**Kick-off memo: tracked mobile impact crusher**

Demolition and quarry contractors want to crush on site instead of carting rubble away. We will build them a diesel-powered impact crusher on tracks, loaded by an excavator. Plan for 40 a year. It is a middle-priced machine: cost matters, but a broken rotor on site costs the customer more.

**Work**
- Concrete rubble and limestone in lumps up to 500 mm, up to 250 t/h.
- Largest product size adjustable from the controls between 40 and 100 mm.
- Dirt under about 30 mm comes out before crushing and is dropped beside the machine. Reinforcing steel comes out of the product.
- A stray piece of steel in the feed must not wreck the crusher.
- Product leaves at least 2.5 m above ground.
- Loading edge no higher than 3.8 m. Up to 5 t of rubble may rest on the feeding gear.

**Moving it**
- On a low loader: at most 15.5 m long, 3.3 m wide, 4.2 m high and 45 t, with nothing taken off.
- On site: 2.5 km/h, and ramps of 1 in 3.

**Running and service**
- Outdoors, -10 to 40 °C, in dust and rain.
- Fuel for an 8-hour shift at two-thirds engine load. Water against dust for 2 hours.
- Two people change all wear parts on site without a hired crane.
- Walkways and rails to ISO 14122-3. Emergency stops on both sides.

**Our shop**
We are heavy steel fabricators. There is no budget for hard press dies. We have one assembly bay, so large units must be built aside and lifted in complete.

## Design

## What the brief turns into

- **Climbing:** I design for 39 t filled. On a 1 in 3 ramp the slope takes 121 kN and rolling resistance, assumed at 10%, another 38 kN: 159 kN.
- **Feeding:** 5 t is 49 kN, and most of it lies near the rear supports.
- **Striking:** a rotor 1,100 across at 620 rpm gives π × 1.1 × 620 / 60 = 36 m/s at the tips.
- **Transport:** anything that reaches past 3.3 m at work must fold.

## One line for the rubble, one for the dirt

The material runs from rear to front: hopper, feeder, crusher over the tracks, then one belt under crusher and engine to the stockpile. The belt starts level and rises at 8.3° and then 23°. Dirt drops through the feeder's slotted decks onto a short cross belt, which feeds a side conveyor.

| Choice | Taken | Rejected, and why |
|---|---|---|
| Rotor drive | Hydraulic motor and belts | Clutch and belts from the engine: less loss, but the engine sits 3.3 m ahead of the rotor, and a shaft would have to pass deck and tanks |
| Feeder | Vibrating pan with slotted decks | Chain-driven pan: it can't sort, so a screen with its own drive must follow |
| Side conveyor | Folds upright | Fixed in its working position: about 4.5 m wide overall |
| Apron backing | Hydraulic cylinders | Rods and springs: the gap is set with spanners, not from the controls |
| Main frame | Girders cut from plate | Rolled beams: constant depth, while the seats lie at 1,240, 1,500 and 2,060 |

## A rotor that keeps hold of its bars

The motor gives 1,150 N·m. Pulleys of 335 and 850, less 4% loss, make that 2,800 N·m at the rotor.

Four blow bars sit in pockets of four discs. Each weighs 219 kg with its centre at 410 mm, so it pulls outward with 219 × 0.41 × 64.9² = 380 kN. Friction must not carry that. A half-round rib of 20 mm radius in each disc enters a groove in the bar: 380,000 / (20 × 4 × 150) = 32 MPa. Fatigue at the rib's root, under blows and wedge thrust as well, must be worked out before release. Wedges of 10° fill the rest of each pocket and tighten as the rotor spins.

## Gaps that give way to steel

Two hinged aprons face the rotor. The second sets the product size: its last gap runs from about 34 to 135 mm over 5° of swing. Each apron is held by a cylinder of 80 bore, 100 kN at 200 bar. A relief valve lets it back off when steel comes through. If oil is lost, horns on the first apron land on the second one's pivot bosses, and the first gap stays near 125 mm.

A permanent magnet with its own cross belt hangs over the main belt and throws reinforcing steel clear.

## Five tonnes on springs

Ten coil springs carry the feeder at about 260 N/mm each. With the load in the middle of the pan, 80% falls on the rear four: 39 kN / 4 / 260 = 38 mm more squeeze. They go from 245 to 207 long, and to 198 if all 5 t lie right over them.

Two geared, opposed shafts throw the pan along a 45° line, 9 mm at 1,000 a minute, or 5 g. The deck slots widen from 25 to 50 mm in the direction of travel, so stones don't wedge.

## Tracks, frame and folding

Two drives of 30,000 N·m on a sprocket radius of 322 mm pull 186 kN. The idlers slide on grease-filled adjusters backed by recoil springs, which yield 60 mm when a stone enters the chain.

The girders have 20 mm webs and flanges of 160 x 20. Box cross members and two axle beams tie them together.

## Wear parts in pieces that can be lifted

The upper case opens 50° on two cylinders. A slewing crane for 300 kg stands beside it. The heaviest wear part in the crusher is the feed liner: 830 x 1,140 x 30, or 223 kg. The side liners are split into tiles that lift out past the rotor.

## Pieces, materials, processes

At 40 a year, cut and welded plate beats tooling nearly everywhere. Most bends keep an inside radius of at least twice the thickness.

| Pieces | Material | Process and what it asks |
|---|---|---|
| Girders, track beams, case, feeder, hopper | S355 | Thermally cut, bent, welded; bores machined |
| Covers, guards, chute, tanks, housing | S235 | Laser cut and bent |
| Engine hood | DC01 | Pressed over a simple soft tool; wide radii |
| Side, panel and feed liners, slotted decks | Wear steel 450 HB | Cut flat; no bends |
| Apron liners | 13% manganese steel | Cast; drafted ends |
| Rotor discs, idlers, yokes, drum ends | Cast steel | Sand cast, machined |
| Rotor shaft, vibrator shafts | 42CrMo4 | Turned, seats ground |
| Blow bars | Martensitic cast steel | Cast, hardened |
| Sprockets; timing gears | 42CrMo4 | Machined; hobbed |
| Bearing blocks, large pulley, eccentric weights | Ductile iron | Sand cast, bored |
| Idler bushes | Phosphor bronze | Turned |
| Feeder and recoil springs | Spring steel | Coiled |

Bought: 228 kW diesel, pumps, motors, cylinders, valves, travel drives, track groups and rollers, bearings, belts, idler sets, impact bed, magnet, winch, plastic water tank, and the electrics apart from control board and harnesses.

## Building it in one bay

1. Weld the frame with track beams, chute and deck. Fit rollers, drives, preloaded recoil cartridges, idlers and chains.
2. Build the main conveyor aside and slide it in from the front.
3. Build the crusher aside: lower case, rotor, liners, panels, then upper case with aprons. Lift it in whole.
4. Fit motor, belts and guard, then side conveyor and water tank.
5. Lower feeder and hopper onto their seats.
6. Fit engine, cooler, housing, tanks and stairs, then the wiring, magnet and crane, and last the hoses.

## Check against the brief

The model that follows still lacks the changes called for here, and all of them hold up its release.

| Target | Verdict |
|---|---|
| 40 a year, middle price | Processes suit the volume; not costed |
| 500 mm lumps, 250 t/h | To be tested |
| Product 40 to 100 mm | Gap met, 34 to 135 mm, though no sensor reads it: the second apron needs one, shown at the controls; grading to be tested |
| Dirt out and dropped beside; steel out | Provided; separation to be tested |
| Survives stray steel | Relief fitted; to be tested |
| Discharge 2.5 m | Met: drum axis at 2.88 m |
| Loading edge 3.8 m | Met: 3.44 m |
| 5 t on the feeder | Springs hold it at rest: 198 mm with all of it over them, against 175 when solid (7 coils of 25). Load behind them, tipping shock and the pan's stress are still to be worked out |
| 15.5 x 3.3 x 4.2 m | Met: 13.92 x 3.01 x 3.81 m, over door handle and hinges |
| 45 t | Budget 34 t dry plus 1.6 t of fluids; the pieces add up to about 39 t filled. Both pass; to be weighed |
| 2.5 km/h | Not shown: it takes 21 rpm at the sprockets; pump flow and gear ratio must be fixed to give that |
| 1 in 3 ramp | Met on pull, 186 against 159 kN; grip to be tested |
| 8 h of fuel | Met by calculation: 152 kW × 0.25 l/kWh = 38 l/h, and the outlet lies 100 mm above the floor, so a brimful tank yields about 350 l, or 9 h |
| 2 h of water | Met for the inlet's spray alone: 900 l at 6 l/min last 2.5 h |
| -10 to 40 °C, dust and rain | To be tested |
| Wear parts without a hired crane | **Missed**: the hook can lift the 223 kg, but slewing ends at 210°, so it never gets past the machine's centreline; the feeder's pan liner is welded in. Slewing and jib must be reworked until the hook serves every blow bar, liner and slotted deck, and the pan liner bolted down in tiles that two people can carry |
| ISO 14122-3 | **Missed**, see the walkway below |
| Stops on both sides | Met, but the far one sits 0.55 m in from the track's outer edge; a bracket must bring it out there |

**Weak spots**
- The engine-deck walkway has rails at its two ends only, about 840 and 610 mm high, and its long sides are open. Walkway and platform need 1,100 mm rails with knee rails and toe boards at every open edge: 2.53 + 1.10 = 3.63 m, still under 4.2 m. The upper case opens about 0.4 m over the walkway, so the rear rail and toe board must lift out first, and nobody may stand there meanwhile.
- The conveyors have no pull cord. The case doors have no interlock and rely on screws that need a spanner. Pull cords along the main and side conveyors must join the emergency stops. Two switches sense the upper case, but don't lock it. Locks must keep the case doors and the upper case shut until the rotor itself stands still, and its drive off while any of them is open.
- The rotor's worst torque, 2,900 N·m, lies above the drive's continuous 2,800 and under its peak of 3,050. Unless it proves to last only seconds, the motor must go up a size.
- At full torque the rotor motor gives 189 kW. With pump and motor at about 92% each, that takes 223 of the engine's 228 and starves all other drives. A power balance must decide between a larger engine and a slower rotor.
- Water is sprayed at the inlet only; the belt's head stays dry. It needs its own spray bar; over 2 h, 900 l allow both together 7.5 l/min.

design.py (build123d, millimetres) builds the pieces and their assembly, and ends with product, the parts list, where each made piece names the folder of its shop programs. Its other words: bodies: what moves as one, the first standing still; joins: how the copies of a body hold; joints: a tree, each at 0 in the pose drawn; after: joints that move first; stops: copies that meet at the end of a range; loops: pins that close a linkage; couples: gears, screws, belts and cables; rolls: how it runs on the floor; springs: their two ends; cables: drawn only; order: each copy with the way it comes from, and how far; show: about six seconds of the product at work; along: threaded on before the wire is fixed; in_place: wound, tied or threaded where it sits; carries: the load of its use; yearly: how many are made in a year; spec: the ratings, loads, sizes and flows of such a product; turn: leaves its place by turning; drives: what moves each axis; tools: tool points with their payload; harnesses: wires and cables with their ends, holds and runs, cut to length; fills: oil, gas, sand, potting or vacuum in a vessel, not drawn. Part 1 of 13:

FILE: design.py
"""Tracked mobile impact crusher. Millimetres; x toward the hopper, platform side -y, origin on the ground amid the tracks."""
import functools
import math

from build123d import *


UP, DOWN, NEAR, FAR, FRONT, REAR = (0, 0, 1), (0, 0, -1), (0, -1, 0), (0, 1, 0), (-1, 0, 0), (1, 0, 0)
SIDES = (-1, 1)


# ---------------------------------------------------------------- Placing

def facing(point, way):
    """A place whose z axis points the given way."""
    return Location(Plane(point, x_dir=(0, 1, 0) if abs(way[0]) > 1e-9 else (1, 0, 0), z_dir=way))


def on_side(spots, y, way=NEAR):
    """Places at (x, z) spots on the plane y."""
    return [facing((x, y, z), way) for x, z in spots]


def on_top(spots, z, way=UP):
    """Places at (x, y) spots on the plane z."""
    return [facing((x, y, z), way) for x, y in spots]


def on_end(spots, x, way=REAR):
    """Places at (y, z) spots on the plane x."""
    return [facing((x, y, z), way) for y, z in spots]


def at_xz(spot, y=0):
    return Pos(spot[0], y, spot[1])


def listed(places):
    return places if isinstance(places, list) else [places]


def within(frames, places):
    """Each of the places in each of the frames."""
    return [frame * place for frame in listed(frames) for place in listed(places)]


def pair(places, even="y"):
    """The places, then their images on the other side of the machine, for a piece that is symmetric along its own axis `even`."""
    def image(place):
        plane, flip = Plane(place), lambda v: Vector(v.X, -v.Y, v.Z)
        return Location(Plane(flip(plane.origin), flip(plane.x_dir) * (-1 if even == "x" else 1), flip(plane.z_dir) * (-1 if even == "z" else 1)))
    return listed(places) + [image(place) for place in listed(places)]


def aimed(start, end, y=0):
    """A place at start (x, z) whose z axis points at end."""
    return at_xz(start, y) * Rot(0, math.degrees(math.atan2(end[0] - start[0], end[1] - start[1])), 0)


def xyz(frame, x=0, y=0, z=0):
    return tuple((frame * Pos(x, y, z)).position)


def xz(frame, x, z):
    return xyz(frame, x, 0, z)[::2]


def way_of(frame, way=UP):
    return tuple(Vector(xyz(frame, *way)) - frame.position)


def polar(radius, angle, centre=(0, 0)):
    return (centre[0] + radius * math.cos(math.radians(angle)), centre[1] + radius * math.sin(math.radians(angle)))


def circle_of(diameter, count, start=0, centre=(0, 0)):
    return [polar(diameter / 2, start + 360 * k / count, centre) for k in range(count)]


def grid(us, vs):
    return [(u, v) for u in us for v in vs]


def row(first, step, count):
    return [first + step * k for k in range(count)]


def about(half, middle=0):
    return (middle - half, middle + half)


def shifted(spots, by):
    return [(u + by[0], v + by[1], *rest) for u, v, *rest in spots]


def both_halves(corners):
    """The corners, then their images below the u axis in reverse."""
    return [*corners, *((u, -v, *rest) for u, v, *rest in corners[::-1])]


def run_normal(a, b):
    """The angle of the outward normal of a belt that runs counter-clockwise from wheel a to wheel b, each (u, v, radius)."""
    return math.degrees(math.atan2(b[1] - a[1], b[0] - a[0]) - math.acos((a[2] - b[2]) / math.dist(a[:2], b[:2])))


def beside_run(a, b, along, out):
    """A spot outside that run."""
    return polar(along, run_normal(a, b) + 90, polar(a[2] + out, run_normal(a, b), a))


# ---------------------------------------------------------------- Sizes: undercarriage
BEND_RADIUS = 2  # inside, in thicknesses
LEAD_IN, SLIP_FIT = 1, 0.08  # the chamfer at the start of a seat; the play of a keyed motor shaft in its hub
VENT_D = 8  # in tubes that are welded shut
BOLT_HEADS = {6: (10, 4), 8: (13, 5.3), 10: (16, 6.4), 12: (18, 7.5), 16: (24, 10), 20: (30, 12.5), 24: (36, 15), 30: (46, 18.7)}
NUTS = {24: (36, 21.5), 36: (55, 31)}
LOCK_NUT_COLLAR_D, LOCK_NUT_HEIGHT = 52, 42
PITCHES = {6: 1, 8: 1.25, 10: 1.5, 12: 1.75, 16: 2, 20: 2.5, 22: 1.5, 24: 3, 36: 4, 80: 2}
FINE_PITCHES = {10: 1, 16: 1.5, 18: 1}  # nipples, nozzles, oil plugs and switches
M6, M8, M10, M12, M16, M18, M20, M24, M36 = 6, 8, 10, 12, 16, 18, 20, 24, 36  # tapped holes
FREE_M6, FREE_M8, FREE_M10, FREE_M12, FREE_M16, FREE_M20, FREE_M24, FREE_M36 = 7, 10, 12, 14, 18, 22, 26, 39  # clearance holes
TRACK_Y, SHOE_WIDTH, SHOE_HEIGHT, LINKS, LINK_PITCH = 1190, 500, 80, 48, 190
TRACKS = pair(Pos(0, -TRACK_Y, 0))
SPROCKET_TEETH, SPROCKET_TIP_R, TOOTH_SEAT_R, TOOTH_FLANK = 21, 342, 31, 30  # a bush lies in every second gap
SPROCKET_R, CHAIN_R = LINK_PITCH / 2 / math.sin(2 * math.pi / SPROCKET_TEETH), 320  # of the pins round sprocket and idler
SPROCKET, IDLER = (-1780, SHOE_HEIGHT + SPROCKET_R), (1774, SHOE_HEIGHT + CHAIN_R)
CARRIERS, CARRIER_D = [(-500, 770), (510, 770)], 120
LINK_RAIL, LINK_SOLE, LINK_GAP, LINK_T, BUSH_D = 60, 42, 90, 40, 59  # rail and sole from the pins
TOOTH_ROOT_R = SPROCKET_R - BUSH_D / 2 - 0.25  # the bushes bed in the roots
SHOE_SECTION = [(-92, -41), (-92, -52), (-80, -52), (-76, -80), (-62, -80), (-56, -52), (-12, -52), (-7, -80), (7, -80), (12, -52), (56, -52), (62, -80), (76, -80), (80, -52), (94, -52), (94, -41)]
ROLLER_XS, ROLLER_Z, ROLLER_SEAT = row(-1290, 330, 9), 220, 245
ROLLERS = within(TRACKS, on_side(grid(ROLLER_XS, [ROLLER_Z]), 0))
ROLLER_BOLT_X, ROLLER_BOLT_Y = 58, 160
BEAM_FRONT, BEAM_REAR, BEAM_HALF, BEAM_FOOT, BEAM_EAVES, BEAM_RIDGE = -1400, 1460, 190, 275, 570, 660
BEAM_LINE = [(-BEAM_HALF, BEAM_FOOT), (-BEAM_HALF, BEAM_EAVES, 48), (0, BEAM_RIDGE, 48), (BEAM_HALF, BEAM_EAVES, 48), (BEAM_HALF, BEAM_FOOT)]
DRIVES = [Location(Plane((SPROCKET[0], s * TRACK_Y, SPROCKET[1]), DOWN, (0, s, 0))) for s in SIDES]
DRIVE_BOLTS, SPROCKET_BOLTS = circle_of(355, 10), circle_of(390, 20)
IDLERS = within(TRACKS, on_side([IDLER], 0))
ADJUSTER_Z, ADJUSTER_SEAT, YOKE_BACK, GREASE_PORT_X = 440, 30, 330, 930
ADJUSTERS = [track * facing((ADJUSTER_SEAT, 0, ADJUSTER_Z), REAR) * Rot(0, 0, turn) for track, turn in zip(TRACKS, (180, 0))]
RECOIL_D, RECOIL_WIRE, RECOIL_COILS, RECOIL_FREE, RECOIL_LENGTH = 225, 45, 12, 980, 810  # hot-coiled and preset; 101 kN as fitted, 137 kN and 690 MPa (uncorrected, static duty) at full recoil
RECOIL_SEAT_D, RECOIL_SEAT_T, RECOIL_SPIGOT_R, RECOIL_ROD_LENGTH, RECOIL_THREAD = 220, 20, RECOIL_D / 2 - RECOIL_WIRE - 1.5, 890, 42
BEAM_BULKHEAD_T, RECOIL_PILOT_D = 30, 74  # spring, seat, rod and nut are preloaded on a press and go in as a cartridge; the nut passes the bulkhead
RECOIL_SEAT_OUTLINE = [(FREE_M36 / 2, -BEAM_BULKHEAD_T), (RECOIL_PILOT_D / 2 - 3, -BEAM_BULKHEAD_T), (RECOIL_PILOT_D / 2, 3 - BEAM_BULKHEAD_T), (RECOIL_PILOT_D / 2, 0), (RECOIL_SEAT_D / 2, 0),
                       (RECOIL_SEAT_D / 2, RECOIL_SEAT_T), (RECOIL_SPIGOT_R, RECOIL_SEAT_T), (RECOIL_SPIGOT_R, 45), (RECOIL_SPIGOT_R - 5, 50), (FREE_M36 / 2, 50)]
RAMS, RAM_BORE, RAM_D, RAM_FLOOR, RAM_MOUTH, RAM_TAIL = within(ADJUSTERS, Pos(0, 0, RECOIL_SEAT_T + RECOIL_LENGTH)), 70, 110, 50, 260, -60
ADJUSTER_CYLINDER_OUTLINE = [(0, RAM_TAIL), (RECOIL_SPIGOT_R - 5, RAM_TAIL), (RECOIL_SPIGOT_R, RAM_TAIL + 5), (RECOIL_SPIGOT_R, 0), (RECOIL_D / 2, 0), (RECOIL_D / 2, 35), (RAM_D / 2, 35, 10), (RAM_D / 2, RAM_MOUTH),
                             (RAM_BORE / 2 + 2, RAM_MOUTH), (RAM_BORE / 2, RAM_MOUTH - 6), (RAM_BORE / 2, RAM_FLOOR), (0, RAM_FLOOR)]
GREASE_VALVE_AT = facing((RAM_D / 2, 0, GREASE_PORT_X - ADJUSTER_SEAT - RECOIL_SEAT_T - RECOIL_LENGTH), REAR)
PISTONS, PISTON_LENGTH, PISTON_SPIGOT_D, YOKE_WEB = within(ADJUSTERS, Pos(0, 0, IDLER[0] - YOKE_BACK - ADJUSTER_SEAT)), 490, 40, 40
PISTON_SEAL_BORE, PISTON_SEAL_WIDTH, PISTON_SEAL_Z = 60, 8, 15 - PISTON_LENGTH
PISTON_NOSE_D, PISTON_NOSE = 30, 10  # a new chain leaves 34 of grease under the nose, which is let out to fit the master pin
RECOIL_TRAVEL = 60  # a second nut on the rod ends it
IDLER_BUSH_D, IDLER_HUB, IDLER_RECESS, YOKE_GAP, FACE_SEAL_D, FACE_SEAL_BORE, OIL_WAY_D = 85, 95, 81, 96, 130, 102, 6
TRACK_BEAM_GREASE_PORT_OUTLINE = (*about(35, GREASE_PORT_X - BEAM_FRONT), *about(55, ADJUSTER_Z), 34)
TRACK_BEAM_T = 12
ROLLER_BAR_OUTLINE = (BEAM_FRONT, BEAM_REAR, -45, 45)
BEAM_END_T = 20
BEAM_INSIDE, BEAM_PITCH = BEAM_HALF - TRACK_BEAM_T, math.atan2(BEAM_RIDGE - BEAM_EAVES, BEAM_HALF)
BEAM_CEILING, BEAM_SILL = BEAM_RIDGE - TRACK_BEAM_T / math.cos(BEAM_PITCH) - ADJUSTER_Z, BEAM_FOOT - ADJUSTER_Z
BEAM_BULKHEAD_OUTLINE = [*grid(about(BEAM_INSIDE), [BEAM_SILL]), *((y, BEAM_CEILING - abs(y) * math.tan(BEAM_PITCH), BEAM_LINE[1][2] - TRACK_BEAM_T) for y in (BEAM_INSIDE, 0, -BEAM_INSIDE))]
BULKHEAD_ARCH = (-118, 118, BEAM_SILL - 40, -120, 20)  # over a roller
BULKHEAD_BORE, DIAPHRAGM_BORE = RECOIL_PILOT_D + 2, RECOIL_D + 15
BULKHEAD_XS, DIAPHRAGM_X = (ADJUSTER_SEAT, -700), 815  # the second bulkhead and the diaphragm back the axles and their gussets
DRIVE_PLATE_Y, DRIVE_PLATE_BORE, DRIVE_PLATE_T, DRIVE_PLATE_TAIL, DRIVE_NECK = 127.5, 301, 25, 400, 150  # its tail passes the beam end and is welded inside the beam
DRIVE_ROOT, DRIVE_FOOT = BEAM_FRONT - BEAM_END_T - SPROCKET[0], BEAM_FOOT - SPROCKET[1]
DRIVE_TAIL_XS = (DRIVE_ROOT, DRIVE_ROOT + BEAM_END_T + DRIVE_PLATE_TAIL)
DRIVE_PLATE_OUTLINE = [(-235, -235, 234), (150, -235), (DRIVE_ROOT, DRIVE_FOOT - 20), *grid(DRIVE_TAIL_XS, [DRIVE_FOOT]), *grid(DRIVE_TAIL_XS[::-1], [DRIVE_NECK]), (DRIVE_ROOT, 185), (150, 235), (-235, 235, 234)]
BEAM_END_SLOT = (*about(DRIVE_PLATE_T / 2 + 0.5, DRIVE_PLATE_Y), BEAM_FOOT, SPROCKET[1] + DRIVE_NECK + 0.5)
SHROUD_R, SHROUD_T, SHROUD_WIDTH, SHROUD_LEG, SHROUD_NOTCH, SHROUD_TAPER = 205, 16, 150, 540, 298, 17  # boxes the drive plate and laps onto the beam's inner wall: 90 MPa at 137 kN in the chain
SHROUD_HALF = [polar(SHROUD_LEG, -SHROUD_TAPER, polar(SHROUD_R, 90 - SHROUD_TAPER)), polar(SHROUD_R, 90 - SHROUD_TAPER)]
IDLER_CHEEK_OUTLINE = [(BEAM_REAR - IDLER[0], -240), (210, -240, 130), (210, 195, 130), (BEAM_REAR - IDLER[0], 195)]
IDLER_CHEEK_BORE, IDLER_CHEEK_T = 40, 12
IDLER_GUIDE_OUTLINE = (-730, 150, -34, 34)  # they run 400 into the beam, and carry the side load of steering across the root of the cheeks
IDLER_GUIDE_T = 30
CARRIER_POST_OUTLINE = [*((y, BEAM_RIDGE - CARRIERS[0][1] - y * (BEAM_RIDGE - BEAM_EAVES) / BEAM_HALF) for y in (105, 160)), (160, 45), (105, 45)]
CARRIER_POST_LENGTH, CARRIER_POST_BORE, CARRIER_POST_DEPTH = 90, 45, 160
CHAIN_GUARD_OUTLINE = [(-170, 275), (-170, 228), (-130, 228, 20), (-115, 95, 50), (115, 95, 50), (130, 228, 20), (170, 228), (170, 275)]
CHAIN_GUARD_CUTOUT = (-88, 88, 135, 235, 30)
CHAIN_GUARD_T = 16
TRACK_STEP_SECTION = [(-175, 0), (-135, 0), (-135, -55), (135, -55), (135, 0), (175, 0)]
TRACK_STEP_T, TRACK_STEP_LENGTH = 5, 40
TRACK_ROLLER, CARRIER_ROLLER = "track roller 160, single flange, oil-filled", "carrier roller 120, oil-filled"
FINAL_DRIVE = "travel drive: hydraulic piston motor with planetary gearbox and spring brake, 30000 N m"
SPROCKET_OUTLINE = [(170.1, -20), (250, -20), (262, -30), (300, -30), (SPROCKET_TIP_R, -20), (SPROCKET_TIP_R, 20), (300, 30), (262, 30), (235, 5), (170.1, 5)]
SPROCKET_WIDTH = 60
IDLER_YOKE_OUTLINE = [(-YOKE_BACK, -176, 10), (90, -176, 10), (90, -YOKE_GAP), (YOKE_WEB - YOKE_BACK, -YOKE_GAP, 16), (YOKE_WEB - YOKE_BACK, YOKE_GAP, 16), (90, YOKE_GAP), (90, 176, 10), (-YOKE_BACK, 176, 10)]
IDLER_YOKE_HEIGHT, IDLER_YOKE_BORE = 140, 70
IDLER_HALF = [(IDLER_BUSH_D / 2, IDLER_RECESS), (FACE_SEAL_D / 2, IDLER_RECESS), (FACE_SEAL_D / 2, IDLER_HUB), (78, IDLER_HUB), (83, 18, 15), (205, 18, 15), (215, 85), (245.5, 85), (245.5, 40), (272, 36)]
IDLER_OUTLINE = [*((r, -z, *rest) for r, z, *rest in IDLER_HALF), *IDLER_HALF[::-1]]
IDLER_BUSH_BORE, IDLER_BUSH_LENGTH, IDLER_BUSH_FLANGE_D = 70.25, 60, 98
IDLER_SHAFT_D, IDLER_SHAFT_LENGTH = 70.06, 350
IDLER_GUIDE_Y, IDLER_GUIDE_ZS, CHAIN_GUARD_Y = 144, about(85.5), 213  # from the middle of the track and the idler's axis
TRACK_STEPS = pair(Pos(110, -TRACK_Y - BEAM_HALF, 520), "z")

# ---------------------------------------------------------------- Sizes: main frame
GIRDER_Y, WEB_T, FLANGE_T, FLANGE_WIDTH = 800, 20, 20, 160
WEB_IN, WEB_OUT = about(WEB_T / 2, GIRDER_Y)
GIRDERS = pair(Pos(0, -GIRDER_Y, 0))
BED_Z, TAIL_Z, TAIL_X, AXLE_TOP = 1500, 2060, 5000, 400  # the girders' top under crusher and hopper
BOOM_TOP_LINE = [(-5380, 1590), (-5220, 1590, 200), (-4080, 1220, 300), (-3560, 1220)]
BOOM_BOTTOM_LINE = [(-2230, 1020), (-4170, 1020, 200), (-5380, 1520)]
BOOM_FORK_END = (-2800, BOOM_TOP_LINE[-1][1])
TOP_LINE = [(-3560, BED_Z - FLANGE_T), (1450, BED_Z - FLANGE_T, 80), (1800, TAIL_Z - FLANGE_T, 60), (TAIL_X, TAIL_Z - FLANGE_T)]
BOTTOM_LINE = [(TAIL_X - 8, 1795), (2220, 745, 200), (1300, 745)]
BELT_WINDOW = [(2890, 1122, 100), (2890, 1728, 150), (1800, 1728, 150), (1690, 1450, 200), (1690, 1122, 100)]
TANK_WINDOW = [(4170, 1848, 75), (4170, 1690, 75), (3220, 1330, 200), (3060, 1450, 150), (3060, 1848, 200)]
HOSE_WINDOW = [(-1600, 890, 100), (-1600, 1200, 100), (-1940, 1200, 100), (-1940, 890, 100)]
AXLE_XS = (-700, 800)
SPRING_BEAM = (4560, 1900)
CROSS_MEMBERS = [(-1350, 1370), (1300, 1300), (3000, 1300), (2975, 1900), SPRING_BEAM]
CONVEYOR_HANGERS = [(-4500, 1250), (-2620, 860), (600, 600)]
CRUSHER_BOLT_XS = (-620, -80, 1000)
POST_XS, POST_WIDTH = (2800, 4770), 370
POST_BOLT_X, FLANGE_BOLT_Y = 210, 50
MOTOR_STAND_XS = (-1057, -907)
GIRDER_WEB_OUTLINE = [*BOOM_TOP_LINE, *TOP_LINE, (TAIL_X, 1798), *BOTTOM_LINE, (1000, AXLE_TOP), (-900, AXLE_TOP), (-1200, 745), (-2230, 745), (-2230, 870), (-2665, 812, 35),
    (-2665, 900, 35), (-2230, 945), *BOOM_BOTTOM_LINE]
AXLE_BEAM_SECTION = (300, 120, 12)
CROSS_MEMBER_SECTION = (200, 200, 10)
CROSS_MEMBER_PLACES = [at_xz(spot) * Rot(0, 0, 180 * (spot == SPRING_BEAM)) for spot in CROSS_MEMBERS]
CROSS_MEMBER_VENT = facing((CROSS_MEMBER_SECTION[0] / 2, 0, 0), REAR)  # vents the tube for welding; in the last two it takes the tank strap's bolts
RIM_T, RIM_WIDTH = 8, 70
RIMS = pair(Pos(0, -WEB_IN - RIM_WIDTH / 2, 0))
WAIST_FLANGE_OUTLINE = (1450, 3130, -35, 35)
GIRDER_RIB_OUTLINE = (-35, 35, -735, 0)
GIRDER_RIB_T = 16
BOOM_KNEE_RIB_OUTLINE = (-35, 35, 0, BOOM_TOP_LINE[-1][1] - BOOM_BOTTOM_LINE[0][1])
BOOM_KNEE_RIB_T = 16
FRAME_STEP_SECTION = [(0, 0), (205, 0, 50), (205, -110)]
FRAME_STEP_T, FRAME_STEP_LENGTH = 10, 130
AXLE_GUSSET_OUTLINE = [(0, 0), (0, 330), (-60, 330), (-190, 135), (-190, 0)]
AXLE_GUSSET_T = 40
TOW_PAD_OUTLINE = (-105, 105, -120, 120)
TOW_PAD_HOLES = grid(about(65), row(-84, 56, 4))
TOW_PAD_T = 25
TAIL_PLATE_OUTLINE = [(-880, -290), (880, -290), (880, 0), (620, 0), (620, -130, 40), (-620, -130, 40), (-620, 0), (-880, 0)]
TAIL_PLATE_T = 16
CONVEYOR_HANGER_D = 70
GIRDER_CHEEK_T, LONG_CHEEK, SHORT_CHEEK = 8, 1180, 430
GIRDER_CHEEK_SECTION = [(-FLANGE_WIDTH / 2 + 12, 0), (-FLANGE_WIDTH / 2 + 12, -45), (-WEB_T / 2, -190), (-WEB_T / 2, -235)]
LONG_CHEEK_AT = GIRDERS[0] * Pos(2420, 0, TAIL_Z - FLANGE_T)
SHORT_CHEEKS = [*pair(GIRDERS[0] * Pos(POST_XS[1], 0, TAIL_Z - FLANGE_T), "x"),
                GIRDERS[1] * Pos(2200, 0, TAIL_Z - FLANGE_T) * Rot(0, 0, 180)]  # leaves room for the side boom's cylinder
WAIST_Z, GIRDER_RIB_Y = 1090, WEB_OUT + RIM_WIDTH / 2
LASHING_EYES, LASHING_EYE_OUTLINE, LASHING_EYE_T = pair(Pos(1565, -GIRDER_RIB_Y - 15, WAIST_Z + FLANGE_T)), [(-85, 0), (85, 0), (85, 260, 30), (-85, 260, 130)], 30
LASHING_HOLE, LASHING_HOLE_D = (-5, 145), 65
GIRDER_RIB_XS, BOOM_RIB_XS = (-2222, -960, 100), (-4020, -3510)
FRAME_STEP, TOW_PAD = (1470, 1460), (2365, 965)

# ---------------------------------------------------------------- Sizes: main conveyor
CONVEYOR_HALF, CONVEYOR_T, BELT_WIDTH, BELT_T, DRUM_D = 660, 6, 1050, 10, 324
CONVEYOR_OUT = CONVEYOR_HALF + CONVEYOR_T
CONVEYOR_SIDES = pair(Pos(0, -CONVEYOR_HALF - CONVEYOR_T / 2, 0))
RISE, RAMP, FLAT = Pos(-3720, 0, 820) * Rot(0, 23, 0), Pos(-920, 0, 410) * Rot(0, 8.3, 0), Pos(0, 0, 410)  # the lower edge of the three reaches
HEAD_ON_RISE, TAIL_DRUM = (-4765, 220), (2640, 620)
HEAD_DRUM = xz(RISE, *HEAD_ON_RISE)
HEAD_AT, TAIL_AT = RISE * facing((HEAD_ON_RISE[0], 0, HEAD_ON_RISE[1]), NEAR), facing((TAIL_DRUM[0], 0, TAIL_DRUM[1]), NEAR)
FLIP = Rot(180, 0, 0)
HEAD_TROUGHS = (-3680, -2680)
TROUGHS = [frame * Pos(u, 0, 0) for frame, us in ((RISE, (*HEAD_TROUGHS, -1680, -600)), (RAMP, (-2300, -1400, -500)), (FLAT, [1850])) for u in us]
BOLTED_TROUGHS = 3  # the frames under engine and crusher are welded in, and tie the sides; their rolls lift out
TROUGH_TOP, TROUGH_ANGLE, TROUGH_FLAT = 290, 20, 380
TROUGH_BOLTS = grid(about(35), [165])
IMPACT_BED_XS, IMPACT_TRANSOM_XS, IMPACT_BAR, IMPACT_BAR_PITCH = (-750, 1050), row(-660, 540, 4), (100, 50), 115  # under the whole outlet of the crusher
IMPACT_RAIL_T, IMPACT_BED_BOLTS = 25, grid((-350, 650), [270])
BELT_STATIONS = [*TROUGHS[:-1], *(FLAT * Pos(x, 0, 0) for x in IMPACT_BED_XS), TROUGHS[-1]]
HOLD_DOWN_SPOTS, HOLD_DOWN_Y, HOLD_DOWN_D, HOLD_DOWN_WIDTH, HOLD_DOWN_BORE = [(-2260, 500), (-150, 512)], 460, 200, 50, 30  # they keep the empty belt down in both bends
HOLD_DOWNS, HOLD_DOWN_WHEEL = within(RAMP, pair(on_side(HOLD_DOWN_SPOTS, -HOLD_DOWN_Y))), "rubber-tyred wheel 200 x 50 with sealed bearings on a weld-on stub axle, 3 kN"
BEND_ROLLERS, BEND_ROLLER_D = [(-3690, 1010), (-900, 512)], 108
RETURN_ROLLER_REACHES, RETURN_EAR_D = (3220, 1940), 130  # along the return run from head drum and second bend roller
BELT_WHEELS = [(*HEAD_DRUM, DRUM_D / 2), *((*spot, BEND_ROLLER_D / 2) for spot in BEND_ROLLERS), (*TAIL_DRUM, DRUM_D / 2)]
RETURN_ROLLERS = [beside_run(*run, reach, BELT_T + BEND_ROLLER_D / 2) for run, reach in zip((BELT_WHEELS[:2], BELT_WHEELS[2:]), RETURN_ROLLER_REACHES)]
BELT_ROLLERS = BEND_ROLLERS + RETURN_ROLLERS
NIP_BAR = beside_run(*BELT_WHEELS[:2], RETURN_ROLLER_REACHES[0] - 98, BELT_T + 44)  # a tie that closes the open return roller's nip to 4
NIP_BAR_AT = at_xz(NIP_BAR) * Rot(0, -run_normal(*BELT_WHEELS[:2]), 0)
AXLE_REAR = AXLE_XS[1] + AXLE_BEAM_SECTION[0] / 2
ROLLER_BRACKET_OUTLINE = shifted([(0, -96), (130, -40, 15), (130, 8, 6), (0, 8)], (AXLE_REAR, AXLE_TOP))
HEAD_JOINT = [(-1965, 0), (-2215, 572)]
BIG_FLANGE_BOLTS = grid(about(71.5), about(71.5))
COVER_US, COVER_LENGTHS, COVER_FOOT, COVER_CROWN = (-4290, -3655), (630, 1410), 530, 850
COVER_BOLT_US = (-4230, -3975, -3720, -3590, -3170, -2740, -2310)
COVER_BOLT_W = 550
SCRAPER, SCRAPER_BLADE, SCRAPER_TRAVEL = (-4585, -125), 177, 25  # the sprung blade presses on the belt, and is set up in slots as it wears
SCRAPER_BOLTS, SCRAPER_END_OUTLINE, SCRAPER_END_T = grid((0, 60), [0]), (0, 85, -25, 25, 12), 50
END_THREAD = 45  # in the ends of scraper and bend rollers
SCRAPER_THREADS = on_top(SCRAPER_BOLTS, CONVEYOR_HALF) + on_top(SCRAPER_BOLTS, -CONVEYOR_HALF, DOWN)
SCRAPER_SLOTS = (FREE_M16, FREE_M16 + SCRAPER_TRAVEL, 8, shifted(SCRAPER_BOLTS, (SCRAPER[0], SCRAPER[1] + SCRAPER_TRAVEL / 2)))
CONVEYOR_SIDE_OUTLINE = [(2950, 480), (2810, 410), (-920, 410), (-3480, 785), (-4200, 840), xz(RISE, -520, 0), xz(RISE, *HEAD_JOINT[0]), xz(RISE, -2166, 460),
    xz(RISE, 0, 460), (-3160, 1300, 100), (-3010, 1300, 100), (-2750, 1135), (-1200, 920), (-1080, 1015, 60), (-900, 1015, 40), (-860, 880), (2830, 880), (2950, 810)]
CONVEYOR_SIDE_CUTOUT = (*about(43, TAIL_DRUM[0]), TAIL_DRUM[1], 890)
CONVEYOR_SIDE_BORE = 86
CONVEYOR_TIE_SECTION = (80, 80, 4)
HEAD_HOOD_SECTION = [(-4958, 478), (-4745, 568), (-4690, 640), (-4300, 570)]
HEAD_SIDE_OUTLINE = [*HEAD_JOINT, (-4290, 572), (-4692, 645), (-4747, 572), (-4962, 480), (-4986, 306), (-4880, 290), (-4880, 180), (-4946, 160), (-4900, 50), (-4600, 0), (-4500, 0), (-4480, -80),
    (-4630, -80, 40), (-4630, -170, 40), (-4385, -190, 20), (-4385, 0)]
HEAD_SIDE_SLOTS = (190, 70, 34, grid(HEAD_TROUGHS, [232]))
HEAD_SIDE_CUTOUT = (-5000, HEAD_ON_RISE[0], *about(43, HEAD_ON_RISE[1]))
HEAD_SIDE_BORE = 126
HEAD_SLING_HOLES, HEAD_SLING_D = grid((-3700, -2730), [500]), 30
HEAD_SMALL_HOLES = grid(about(50, -3440), [205]) + grid(about(20, -2525), [320])
SPLICE_PLATE_OUTLINE = [(-2290, 10), (-1900, 10), (-2100, 450), (-2260, 450)]
SPLICE_PLATE_T = 8
SPLICE_POST_WIDTH, SPLICE_POST_T, SPLICE_EYE_D, SPLICE_EYE_BORE = 60, 20, 100, 50
SPLICE_POST_LENGTH = 670
CONVEYOR_STRINGER_SECTION = (40, 140, 4)
CONVEYOR_STRINGER_LENGTH = 3120
HANGER_PAD_D, HANGER_PAD_T = 100, 30
DRUM_PAD_OUTLINE = (-100, 100, -175, 175, 60)  # at the tail it slides with the bearing, and covers the take-up slot
DRUM_PAD_CUTOUT = (-100, 0, -43, 43)
DRUM_PAD_BORE, DRUM_PAD_T = 125, 20
HEAD_HOOD_T = 3
RETURN_GUARD_OUTLINE = [(-4385, 0), (-4385, -170), (-4200, -170), (-3150, -25), (-3150, 0)]
RETURN_GUARD_SLOTS = (20, 70, 9, grid(row(-4340, 50, 12), [-55]))
TAIL_GUARD_SECTION = [(1750, 444), (1750, 413), (2810, 413), (2947, 482), (2947, 807), (2825, 878)]  # its lip stands 4 under the belt, 860 or more ahead of the nip
TAIL_DRAIN, TAIL_DRAINS = (260, 8), grid(row(1940, 330, 3), row(-600, 100, 13))  # fines and water fall through
TAIL_GUARD_T = 3
TAIL_COVER_FLANK = [(5, 410), (83, 410), (83, 720), (0, 720), (0, 886)]  # out from the side plate: it boxes in the take-up
TAIL_COVER_SECTION = [(side * (CONVEYOR_OUT + out), z) for side in (-1, 1) for out, z in TAIL_COVER_FLANK[::-side]]
TAIL_COVER_X, TAIL_COVER_HALF, TAIL_COVER_NOTCH = 2585, 265, (2300, 2461, 785, 900)  # the notch clears the skirt end
TAIL_COVER_SLOT = (*about(175, TAIL_COVER_X), 522, 538, 7)
TAIL_COVER_BOLTS = grid(about(150, TAIL_COVER_X), [760])
EDGE_BAR_SECTION, EDGE_BAR_LENGTH = (30, 20), 1450
EDGE_BARS = within(RISE, pair(Pos(-1860, -CONVEYOR_OUT - EDGE_BAR_SECTION[0] / 2, 450)))
SKIRT_BOARD_SECTION = [(0, 850), (0, 1196, 46), (220, 860)]
SKIRT_BOARD_T, SKIRT_BOARD_LENGTH = 10, 3300
SKIRTS, SKIRT_BOLT_XS = pair(Pos(800, -CONVEYOR_HALF, 0), "x"), row(-1440, 960, 4)
SKIRT_EDGE = Location(Plane((0, *SKIRT_BOARD_SECTION[2]), FRONT, (0, SKIRT_BOARD_SECTION[1][1] - SKIRT_BOARD_SECTION[2][1], SKIRT_BOARD_SECTION[2][0] - SKIRT_BOARD_SECTION[1][0])))  # y runs up the slope
SKIRT_BOLTS, SKIRT_RUBBER_T, SKIRT_BAR_OUTLINE, SKIRT_BAR_T = grid(SKIRT_BOLT_XS, [45]), 10, (-1600, 1600, 20, 70), 8
SKIRT_RUBBER_OUTLINE = [(-1620, 75), (-1620, -30), (-1150, -85), (1150, -85), (1620, -30), (1620, 75)]
SKIRT_END_OUTLINE = [(-CONVEYOR_HALF, 1090), (-CONVEYOR_HALF, 850), (-440, 815), (440, 815), (CONVEYOR_HALF, 850), (CONVEYOR_HALF, 1090)]
TAKE_UP_IN, TAKE_UP_OUT = 30, 125  # the tail drum's travel, 1.4% of the centres
TAKE_UP_LUG_HEIGHT, TAKE_UP_LUG_T = 22, 20
TAKE_UP_LUG_OUTLINE = [(-45, -TAKE_UP_LUG_HEIGHT), (45, -TAKE_UP_LUG_HEIGHT), (28, 28, 12), (-28, 28, 12)]
TAKE_UPS = pair(Location(Plane((TAIL_DRUM[0] - 120, -CONVEYOR_OUT - TAKE_UP_LUG_HEIGHT, TAIL_DRUM[1]), DOWN, FRONT)), "x")
DRUM_WALL, DRUM_LENGTH, KEY_50, KEY_32 = 8, 1150, (14, 3.8), (10, 3.3)  # keyways DIN 6885
DRUM_SHELL_D, DRUM_CROWN = 300, 3  # under the lagging, whose outer thirds taper to keep the belt in the middle
DRUM_END = Pos(0, 0, DRUM_LENGTH / 2)
UCF212, HEAD_MOTOR = "four-bolt flange bearing with triple-lip seals and clamp collar, shaft 60", "hydraulic orbital motor 630 cm3, 1600 N m, shaft 50"
DRUM_BEARINGS = within([HEAD_AT * FLIP, TAIL_AT, TAIL_AT * FLIP], Pos(0, 0, CONVEYOR_OUT))
HEAD_MOTOR_AT = HEAD_AT * Pos(0, 0, CONVEYOR_OUT)
BEND_ROLLER = "conveyor roller 108 x 3.5, 1320 between frames, tapped M16"
BEND_ROLLER_ENDS = [Pos(0, 0, CONVEYOR_HALF), FLIP * Pos(0, 0, CONVEYOR_HALF)]
BOW_TUBE = (27, 2.5, 55)
BOW_FOOT = (-3495, 90)  # its ends are welded into holes of the sides
BOW_HALF = [*((BOW_FOOT[0], y, BOW_FOOT[1]) for y in (CONVEYOR_HALF, CONVEYOR_OUT + 65)), (COVER_US[1], CONVEYOR_OUT + 25, 635), (COVER_US[1], 410, COVER_CROWN + 25)]
COVER_BOW_PATH = [*((u, -y, w) for u, y, w in BOW_HALF), *BOW_HALF[::-1]]
CONVEYOR_TIES = [frame * Pos(u, 0, 190) for frame, us in ((RISE, (-4300, -2250, -1150)), (RAMP, [-1850]), (FLAT, [600])) for u in us]  # at the head, the splice and the hangers
SPLICE_POST = (-5430, 1600)
STRINGERS = [*within(RAMP, pair(at_xz((-150, 72), -CONVEYOR_OUT - CONVEYOR_STRINGER_SECTION[0] / 2))),
             *within(RISE, pair(at_xz((-500, 340), CONVEYOR_STRINGER_SECTION[0] / 2 - CONVEYOR_HALF)))]  # the second pair stiffens the overhang from inside

# ---------------------------------------------------------------- Sizes: crusher
ROTOR, ROTOR_D, ROTOR_WIDTH = (345, 1760), 1100, 1140  # diameter and width
ROTOR_AT = facing((ROTOR[0], 0, ROTOR[1]), NEAR)
CASE_HALF, CASE_T, CASE_FLANGE, CASE_FLANGE_T, LINER_T, BASE_T = 600, 30, 90, 25, 20, 40
CASE_OUT, BASE_TOP = CASE_HALF + CASE_T, BED_Z + BASE_T
CASE_SIDES, CASE_FLANGES = pair(Pos(0, -CASE_HALF - CASE_T / 2, 0)), pair(Pos(0, -CASE_OUT - CASE_FLANGE / 2, 0))
CASE_LININGS, CASE_OVERLAYS = pair(Pos(0, LINER_T / 2 - CASE_HALF, 0)), pair(Pos(0, -CASE_OUT - CASE_T / 2, 0))
CASE_FOOT, SPLIT_LOW, SPLIT_HIGH = 1095, 2545, 3075
SPLIT = [(-690, SPLIT_LOW, 100), (100, SPLIT_HIGH, 100)]
ROOF_LINE, ROOF_T = [(-1120, SPLIT_LOW), (-1120, 2810, 50), (-550, 3380, 50), (1290, 3780)], 16
CASE_HINGE, HINGE_PIN_D = (-1080, 2470), 60
OPENER_FOOT, OPENER_HEAD = (-760, 2440), (-670, 3180)
PIN_D, PIN_PLAY, EYE_WIDTH, EYE_WALL = 35, 0.2, 40, 17.5
PRESS, PIN_PRESS, HEAVY_PRESS = 0.04, 0.055, 0.09  # interference of bearing rings and small pins, of ground pins (H7/u6), and of large pins and hubs
STUD_D, STUD_BOSS, STUD_BOSS_D, STUD_SHOULDER_D = 50, 124, 100, 70  # 170 MPa under an opening cylinder at 200 bar
STUD_EYE = STUD_BOSS + 1 + EYE_WIDTH / 2
FIRST_PIVOT, SECOND_PIVOT, PIVOT_D = (375, 3440), (-290, 3080), 70
FIRST_PIN, SECOND_PIN = (-145, 2650), (-400, 2200)
FIRST_APRON_LINE, SECOND_APRON_X, APRON_T = [(440, 3200), (-50, 2900, 75), (-50, 2340)], -315, 25
ROOF_SLOPE, TRUNNION_US, TRUNNION_HEIGHT = at_xz(ROOF_LINE[1]) * Rot(0, -45, 0) * Pos(285, 0, ROOF_T), (135, -135), 65  # the roof's outer face, between the apron cylinders
TRUNNION_SEATS = [ROOF_SLOPE * Pos(u, 0, 0) for u in TRUNNION_US]
TRUNNIONS = [xz(seat, 0, TRUNNION_HEIGHT) for seat in TRUNNION_SEATS]
BEARING_Y, BLOCK_BOLTS, CAP_BOLTS = 770, grid(about(265), about(45)), grid(about(195), about(45))
BLOCKS = pair(at_xz(ROTOR, -BEARING_Y))
FRONT_LINER_BOLTS = [(-620, 2150), (-480, 2480), (-250, 2620), (-70, 2760), (0, 2560)]
REAR_LINER_BOLTS = [(740, 2260), (900, 2200), (900, 2500), (740, 2780), (900, 2810), (1180, 2900)]
CORNER_LINER_BOLTS, REAR_FOOT_LINER_BOLTS = [(-620, 1800), (-30, 1800), (-30, 1600)], [(790, 1790), (770, 1600)]  # all above the base flange
SIDE_LINER_BOLTS = FRONT_LINER_BOLTS + REAR_LINER_BOLTS + CORNER_LINER_BOLTS + REAR_FOOT_LINER_BOLTS
PANEL_BOLTS = grid((110, 640), (1930, 2530, 2760, 2980))
PANEL_LINER_BOLTS, ROTOR_DOG, GAP_DOG = grid((265, 560), (2590, 2820)), (420, 2470), (-250, 2495)
GAP_OPENING = (-315, -110, 2030, 2420, 25)
ROTOR_DOOR_SCREW, GAP_DOOR_SCREW = (580, 2130), (-295, 2000)  # the case doors are fixed guards: they open only with a spanner
APRON_VALVE, APRON_VALVE_BOLTS, APRON_VALVE_T, APRON_VALVE_GRIP = (-560, 3000), grid(about(45), [0]), 80, 12
CRUSHER_BOLTS = grid(CRUSHER_BOLT_XS, about(FLANGE_BOLT_Y))
FEED_SLOPE, FEED_HALF, FEED_PLATE_T = 36, 415, 40  # steeper than the friction of damp rubble on steel
FEED_PLATE_AT, FEED_BOLTS = Pos(1250, 0, 2180) * Rot(0, -FEED_SLOPE, 0), grid(about(270), about(400))  # bolted from beneath, outside the chamber
GUARD_POSTS = [(-560, 1700), (-160, 1850), (765, 2000)]
ROTOR_MOTOR, PULLEY_Y, BIG_PULLEY_D, SMALL_PULLEY_D = (-948, 1800), 1026, 859.6, 344.6  # SPC 850 and 335 at centres of 1294 take a belt of 4500
GROOVES, PULLEY_WIDTH, MOTOR_SEAT_Y, GUARD_Y = row(-89.25, 25.5, 8), 212.5, 880, 1180
GROOVE_FLANK, V_RIB_FLANK, BELT_BAND = [(0, 11.1), (-24, 2.9)], [(0, 11.1), (-18, 4.95)], (5, 102)  # SPC, ISO 4183; the band's thickness and half width
LOWER_CASE_SIDE_OUTLINE = [(-780, CASE_FOOT), (1100, CASE_FOOT), (1100, 1880), (1610, 2330), (1610, SPLIT_HIGH), (610, SPLIT_HIGH), (610, 2020, 30), (440, 2020), (440, 1665, 94),
    (250, 1665, 94), (250, 2020), (140, 2020, 30), (140, SPLIT_HIGH), *SPLIT[::-1], (-960, SPLIT_LOW), (-1000, 2540), (-1150, 2540, 69), (-1150, 2400, 69), (-1020, 2400), (-780, 2150)]
CASE_FRONT_WALL_SECTION = [(-1110, 2520), (-980, 2520), (-980, 2390), (-765, 2160), (-765, 1200)]  # its top lip closes the case under the roof
CASE_FRONT_WALL_T = 16
REAR_WALL_X, REAR_WALL_TOP = 1085, xz(FEED_PLATE_AT, -355, -FEED_PLATE_T)  # the wall meets the feed plate square, and is welded to it
CASE_REAR_WALL_SECTION = [(REAR_WALL_X, CASE_FOOT), (REAR_WALL_X, REAR_WALL_TOP[1] - (REAR_WALL_X - REAR_WALL_TOP[0]) / math.tan(math.radians(FEED_SLOPE))), REAR_WALL_TOP]
CASE_REAR_WALL_T = 25
PROP_WIDTH, PROP_DEPTH, PROP_T, PROP_LENGTH = 70, 80, 10, 290  # it is laid over the rod of an opening cylinder, and is stowed on the rear wall
PROP_AT, PROP_BOLTS = facing((REAR_WALL_X, -400, 1720), REAR), grid(about(90), [0])
PROP_KEEPERS = [facing((90 * side, PROP_WIDTH / 2 * side, 62), (0, side, 0)) for side in SIDES]  # in use its two bolts stand here, behind the rod, and both flanges bear on the eye
FEED_PLATE_OUTLINE = (*about(FEED_HALF), -CASE_HALF, CASE_HALF)
BASE_FLANGE_OUTLINE = (-740, 1090, -FLANGE_WIDTH / 2, GIRDER_Y - CASE_OUT)
BASE_GUSSET_OUTLINE = [(0, 0), (0, 340), (-60, 340), (-240, 40), (-240, 0)]
BASE_GUSSET_T = 20
LOWER_FRONT_FLANGE_SECTION = [(-960, SPLIT_LOW), SPLIT[0], (60, 3048)]
LOWER_REAR_FLANGE_OUTLINE = (675, 1400, SPLIT_HIGH - CASE_FLANGE_T, SPLIT_HIGH)
CASE_WAIST_RIB_OUTLINE = (680, 1085, 1880, 1900)
RIB_WIDTH, RIB_T = 80, 16
RIB_Y, LONG_RIB, MIDDLE_RIB, SHORT_RIB = CASE_OUT + RIB_WIDTH / 2, 1110, 607, 456
SLANTED_RIB_AT = aimed(*SPLIT, -RIB_Y) * Pos(-CASE_FLANGE_T, 0, 810) * Rot(0, -90, 0)
CIRCLIP_D, CIRCLIP_BORE, CIRCLIP_T, CIRCLIP_GROOVE = 61, 47, 3, 3.15  # DIN 471, heavy type
STUD_GROOVE = STUD_BOSS + EYE_WIDTH + 2
STUD_END = STUD_GROOVE + 9
SIDE_X, SIDE_HALF, SIDE_T, SIDE_PIVOT, FOLD_FOOT, FOLD_HEAD = 2340, 300, 12, (1200, 1125), (900, 1970), (1350, 1410)
STUDS = pair(on_side([OPENER_FOOT], -CASE_OUT)) + pair(on_side([OPENER_HEAD], -CASE_OUT)) + on_end([FOLD_FOOT, FOLD_HEAD], SIDE_X + SIDE_HALF + SIDE_T)
GUARD_POST_D, GUARD_POST_SHOULDER_D, GUARD_POST_THREAD = 30, 40, 35
# The side liners are tiles that cover the whole circle of the bars. They lift out past the rotor's end; the rear foot first turns up round the shaft
LINER_R, LINER_SHAFT_R, LINER_SEAM, LINER_SPLIT, SECTOR_TOP = ROTOR_D / 2 + 10, 100, 5, 2015, 18
LINER_FOOT, LINER_EYE_D = ROTOR[1] - LINER_R, 30
LINER_EYES = {"front": (-190, 2790), "rear": (900, 3000), "corner": (-180, 1960), "rear foot": (835, 1870)}  # for the crane's shackle
FRONT_LINER_OUTLINE = [*grid((-730, 135), [LINER_SPLIT + LINER_SEAM]), (135, 3050), (90, 3050), (-690, 2525), (-730, 2525)]
FRONT_LINER_NOTCH = (*GAP_OPENING[:2], ROTOR[1], *GAP_OPENING[3:])
CORNER_LINER_OUTLINE = [(-730, 1700), (-230, LINER_FOOT), *grid([ROTOR[0] - LINER_SHAFT_R], (LINER_FOOT, LINER_SPLIT)), (-730, LINER_SPLIT)]
REAR_FOOT_SECTOR = [ROTOR, *shifted(grid([LINER_SEAM - LINER_SHAFT_R], (LINER_SEAM - LINER_SHAFT_R, -2 * LINER_R)), ROTOR), polar(2 * LINER_R, SECTOR_TOP, ROTOR)]  # it turns out round the shaft
REAR_LINER_OUTLINE = [(615, LINER_SPLIT, 30), (ROTOR[0] + LINER_SHAFT_R, LINER_SPLIT),
    *((ROTOR[0] + u, ROTOR[1] + LINER_SEAM + u * math.tan(math.radians(SECTOR_TOP))) for u in (LINER_SHAFT_R, 600)), xz(FEED_PLATE_AT, 28, LINER_SEAM), (1270, 3060), (615, 3060)]
FEED_LINER_OUTLINE = (*about(FEED_HALF), *about(ROTOR_WIDTH / 2))
FEED_LINER_T = 30
BLOCK_WIDTH, BLOCK_HALF, BLOCK_FOOT, CAP_SHOULDER, ROTOR_BEARING = 160, 235, 40, 150, (160, 290, 80)
BLOCK_DROP = ROTOR[1] - BASE_TOP
BEARING_BLOCK_OUTLINE = (-300, 300, -BLOCK_DROP, BLOCK_FOOT - BLOCK_DROP)
BEARING_BLOCK_BORE, BEARING_SEAT_WIDTH, LOCATING_RING_T = 202, 90, 5  # two rings locate the bearing at the pulley, the other one floats
LABYRINTH_END, LABYRINTH_GROOVE = 87, (229, 54, 68)  # from the middle of the bearing; the groove's diameter and flanks
LABYRINTH_LINE = [(100, 47), (100, 56), (112.5, 56), (112.5, 66), (100, 66), (100, 82), (120, 82), (120, LABYRINTH_END)]
ROTOR_BEARINGS, CAP_TOP, NIPPLE_THREAD = pair(on_side([ROTOR], -BEARING_Y)), 225, 12
LOCK_R, LOCK_HOLE_D, LOCK_STOWAGE_X = 385, 28, 860  # the long screw takes the place of a plug, and holds a disc while the bars are changed
LOCK_ANGLE, LOCKED_POCKET = 12, 72  # locked, a wedge stands behind the rotor door
ROTOR_LOCK = polar(LOCK_R, LOCK_ANGLE, ROTOR)
SHAFT_D, DISC_YS, DISC_PITCH, BAR_ROOT, BAR_T, BAR_GROOVE = 200, row(-420, 280, 4), 280, 270, 90, 40
BAR_MIDDLE = (BAR_ROOT + ROTOR_D / 2) / 2
DISC_R, DISC_T, DISC_WEB, DISC_HUB_R, DISC_RIM_R, DISC_CHAMFER = 440, 150, 80, 170, 350, 6  # a wide rim on a thin web
BAR_STOP, BAR_EYE_D, BAR_EYE_Y = DISC_PITCH - DISC_T - 1, 30, 530  # the stop in the groove lies between the middle discs; the eyes take the crane's shackles
POCKET_START = 45

POCKETS, LOCK_HOLES = [Rot(0, 0, POCKET_START + 90 * k) for k in range(4)], circle_of(2 * LOCK_R, 4, POCKET_START + LOCK_ANGLE - LOCKED_POCKET)
WEDGE_TAPER, WEDGE_RS, POCKET_WIDTH = 10, (280, 430), 185  # the wedge locks itself, and tightens as the rotor spins
WEDGE_BACK = [(r, POCKET_WIDTH - BAR_T / 2 - (r - BAR_ROOT) * math.tan(math.radians(WEDGE_TAPER))) for r in (DISC_R + 20, *WEDGE_RS[::-1], BAR_ROOT)]
WEDGE_LINE, POCKET_LINE = [*grid(WEDGE_RS, [BAR_T / 2]), *WEDGE_BACK[1:3]], [*grid((BAR_ROOT, DISC_R + 20), [-BAR_T / 2]), *WEDGE_BACK[::3]]
WEDGE_JACKS, WEDGE_SOCKET_D, WEDGE_THREAD = grid([78], DISC_YS[::3]), 50, 40  # two sunk screws bear on the pocket's floor and set the wedge
ROTOR_KEY, PULLEY_KEY = (45, 25, 15, 1100), (36, 20, 12, 220)  # DIN 6885: width, height, depth in the shaft, length
WHEEL_BOLTS, SHAFT_NEAR, SHAFT_FAR, SHAFT_END_D = circle_of(80, 3, 90), 870, 1130, 150
JOURNAL_D, SHOULDER_D, COLLAR_D, COLLAR_T = ROTOR_BEARING[0] + PRESS, 180, 230, 18
JOURNAL_IN, JOURNAL_OUT = about(ROTOR_BEARING[2] / 2, BEARING_Y)
ROTOR_SHAFT_SEATS = [(SHAFT_END_D, -JOURNAL_OUT), (JOURNAL_D, -JOURNAL_IN), (SHOULDER_D, -2 * DISC_PITCH - COLLAR_T), (COLLAR_D, -2 * DISC_PITCH),
                     (SHAFT_D + HEAVY_PRESS, ROTOR_WIDTH / 2), (SHOULDER_D, JOURNAL_IN), (JOURNAL_D, JOURNAL_OUT), (SHAFT_END_D, SHAFT_NEAR)]
PULLEY_KEY_Y = -1000
SHAFT_START, ROTOR_PULLEY_BORE = 2 - SHAFT_FAR, SHAFT_END_D - HEAVY_PRESS  # the hub is shrunk on, and the shaft ends 3 clear of the recessed washer so that the washer clamps the hub
DISC_RIM_LINE = [(DISC_R, DISC_T / 2 - DISC_CHAMFER), (DISC_R - DISC_CHAMFER, DISC_T / 2), (DISC_RIM_R, DISC_T / 2)]
DISC_WEB_LINE = [(DISC_RIM_R - 28, DISC_WEB / 2, 30), (DISC_HUB_R + 5, DISC_WEB / 2, 30)]
ROTOR_DISC_OUTLINE = both_halves([*DISC_RIM_LINE, *DISC_WEB_LINE, (DISC_HUB_R, DISC_PITCH / 2), (0, DISC_PITCH / 2)])
DISC_KEYWAY_DEPTH = 10.4
BAR_WEDGE_LENGTH = 990
BEARING_22232 = "sealed two-row barrel roller bearing 160 x 290 x 80, 1000 kN"
BEARING_CAP_OUTLINE = [(-BLOCK_HALF, 0), (BLOCK_HALF, 0), (BLOCK_HALF, CAP_SHOULDER, 10), (165, CAP_SHOULDER), (95, CAP_TOP, 180), (-95, CAP_TOP, 180), (-165, CAP_SHOULDER), (-BLOCK_HALF, CAP_SHOULDER, 10)]
WHEEL_BACK = BEARING_Y + LABYRINTH_END - SHAFT_NEAR
WHEELS = [ROTOR_AT * Pos(0, 0, SHAFT_NEAR), ROTOR_AT * Pos(0, 0, -SHAFT_FAR) * Location((0, 0, 0), (*WHEEL_BOLTS[0], 0), 180)]  # the far one holds the pulley
BARRING_WHEEL_OUTLINE = [(0, 1), (SHAFT_END_D / 2 + 0.1, 1), (SHAFT_END_D / 2 + 0.1, WHEEL_BACK), (125, WHEEL_BACK), (125, 35, 6), (105, 35, 6), (105, 20), (0, 20)]
BAR_SOCKET_R, BAR_SOCKET_STARTS, BAR_SOCKET_ARC = 78, row(-66, 120, 3), 72
BAR_SOCKET_D, BAR_SOCKET_DEPTH = 38, 12
ROTOR_PANEL_OUTLINE, PANEL_TONGUE, PANEL_SHAFT_D = (85, 670, 1856, 3050), (*about(115, ROTOR[0]), ROTOR[1], 1860), SHOULDER_D + 6  # the tongue shuts the shaft's slot
ROTOR_OPENING = (180, 540, 2020, 2390, 25)  # the wedges are drawn through it
PANEL_FLANGE_OUTLINE = (110, 670, 3035, 3060)
PANEL_LIFTING_RIB_OUTLINE = [(0, 0), (0, 370), (-90, 370, 30), (-90, 250, 30), (-20, 0)]
PANEL_LIFTING_RIB_HOLES = [(-48, 315)]
PANEL_LIFTING_RIB_BORE, PANEL_LIFTING_RIB_T = 40, 20
PANEL_LINER_OUTLINE, WEDGE_WINDOW = (145, 605, 2025, 3050, 30), (255, 475, 1990, 2230, 10)
DOOR_LINER_OUTLINE, DOOR_LINER_T = (260, 460, 2027, 2225, 10), 2 * CASE_T + LINER_T  # fills that window flush
HINGE_D, HINGE_OFFSET, CASE_DOOR_T = 16, 9, 18
ROTOR_DOOR, GAP_DOORS = Pos(135, -CASE_OUT - CASE_T - HINGE_OFFSET, 2230), pair(Pos(-75, -CASE_OUT - HINGE_OFFSET, 2215))
CASE_HINGE_PINS, CASE_HINGE_SOCKETS = ([door * Pos(0, 0, z) * Rot(0, 0, turn) for door, turn in zip([ROTOR_DOOR, *GAP_DOORS], turns) for z in about(140)] for turns in ((90, 90, -90), (0, 180, 180)))
DOOR_HINGE = "weld-on barrel hinge 16 x 140 with riveted pin"
ROTOR_DOOR_OUTLINE = (HINGE_OFFSET, 480, -225, 200, 8)
GAP_DOOR_OUTLINE = (-262, -HINGE_OFFSET, -240, 240, 8)
DOOR_HANDLE_PATH = [(-60, 0, 0), (-60, 0, 55), (60, 0, 55), (60, 0, 0)]
DOOR_HANDLE_ROD = (14, 0, 22)
DOGS, DOG_FOOT, DOG_T = on_side([ROTOR_DOG], -CASE_OUT - CASE_T) + pair(on_side([GAP_DOG], -CASE_OUT), "x"), HINGE_OFFSET + CASE_DOOR_T / 2, 13
DOOR_SCREWS = on_side([ROTOR_DOOR_SCREW], -CASE_OUT - CASE_T - CASE_DOOR_T) + pair(on_side([GAP_DOOR_SCREW], -CASE_OUT - CASE_DOOR_T))
DOOR_DOG_OUTLINE = [(-26, 26, 25), (-26, -15), (-12, -80, 8), (12, -80, 8), (26, -15), (26, 26, 25)]
DOOR_DOG_D = 50
UPPER_CASE_SIDE_OUTLINE = [*SPLIT, (1400, SPLIT_HIGH), (1360, 3370), (1300, 3540, 200), *ROOF_LINE[::-1]]
PIVOT_COVER_AT, PIVOT_COVER_BOLTS = at_xz(SECOND_PIVOT) * Rot(0, -34, 0), [(-42, -42), (42, 42)]
PIVOT_BLOCK_BOLTS = grid([0], about(95))
PIVOT_BLOCK_OUTLINE, PIVOT_BLOCK_T = [(-35, -125, 30), (35, -125, 30), (70, 0, 65), (35, 125, 30), (-35, 125, 30), (-70, 0, 65)], 40
CASE_ROOF_SECTION = [*ROOF_LINE[:3], (1336, 3790)]
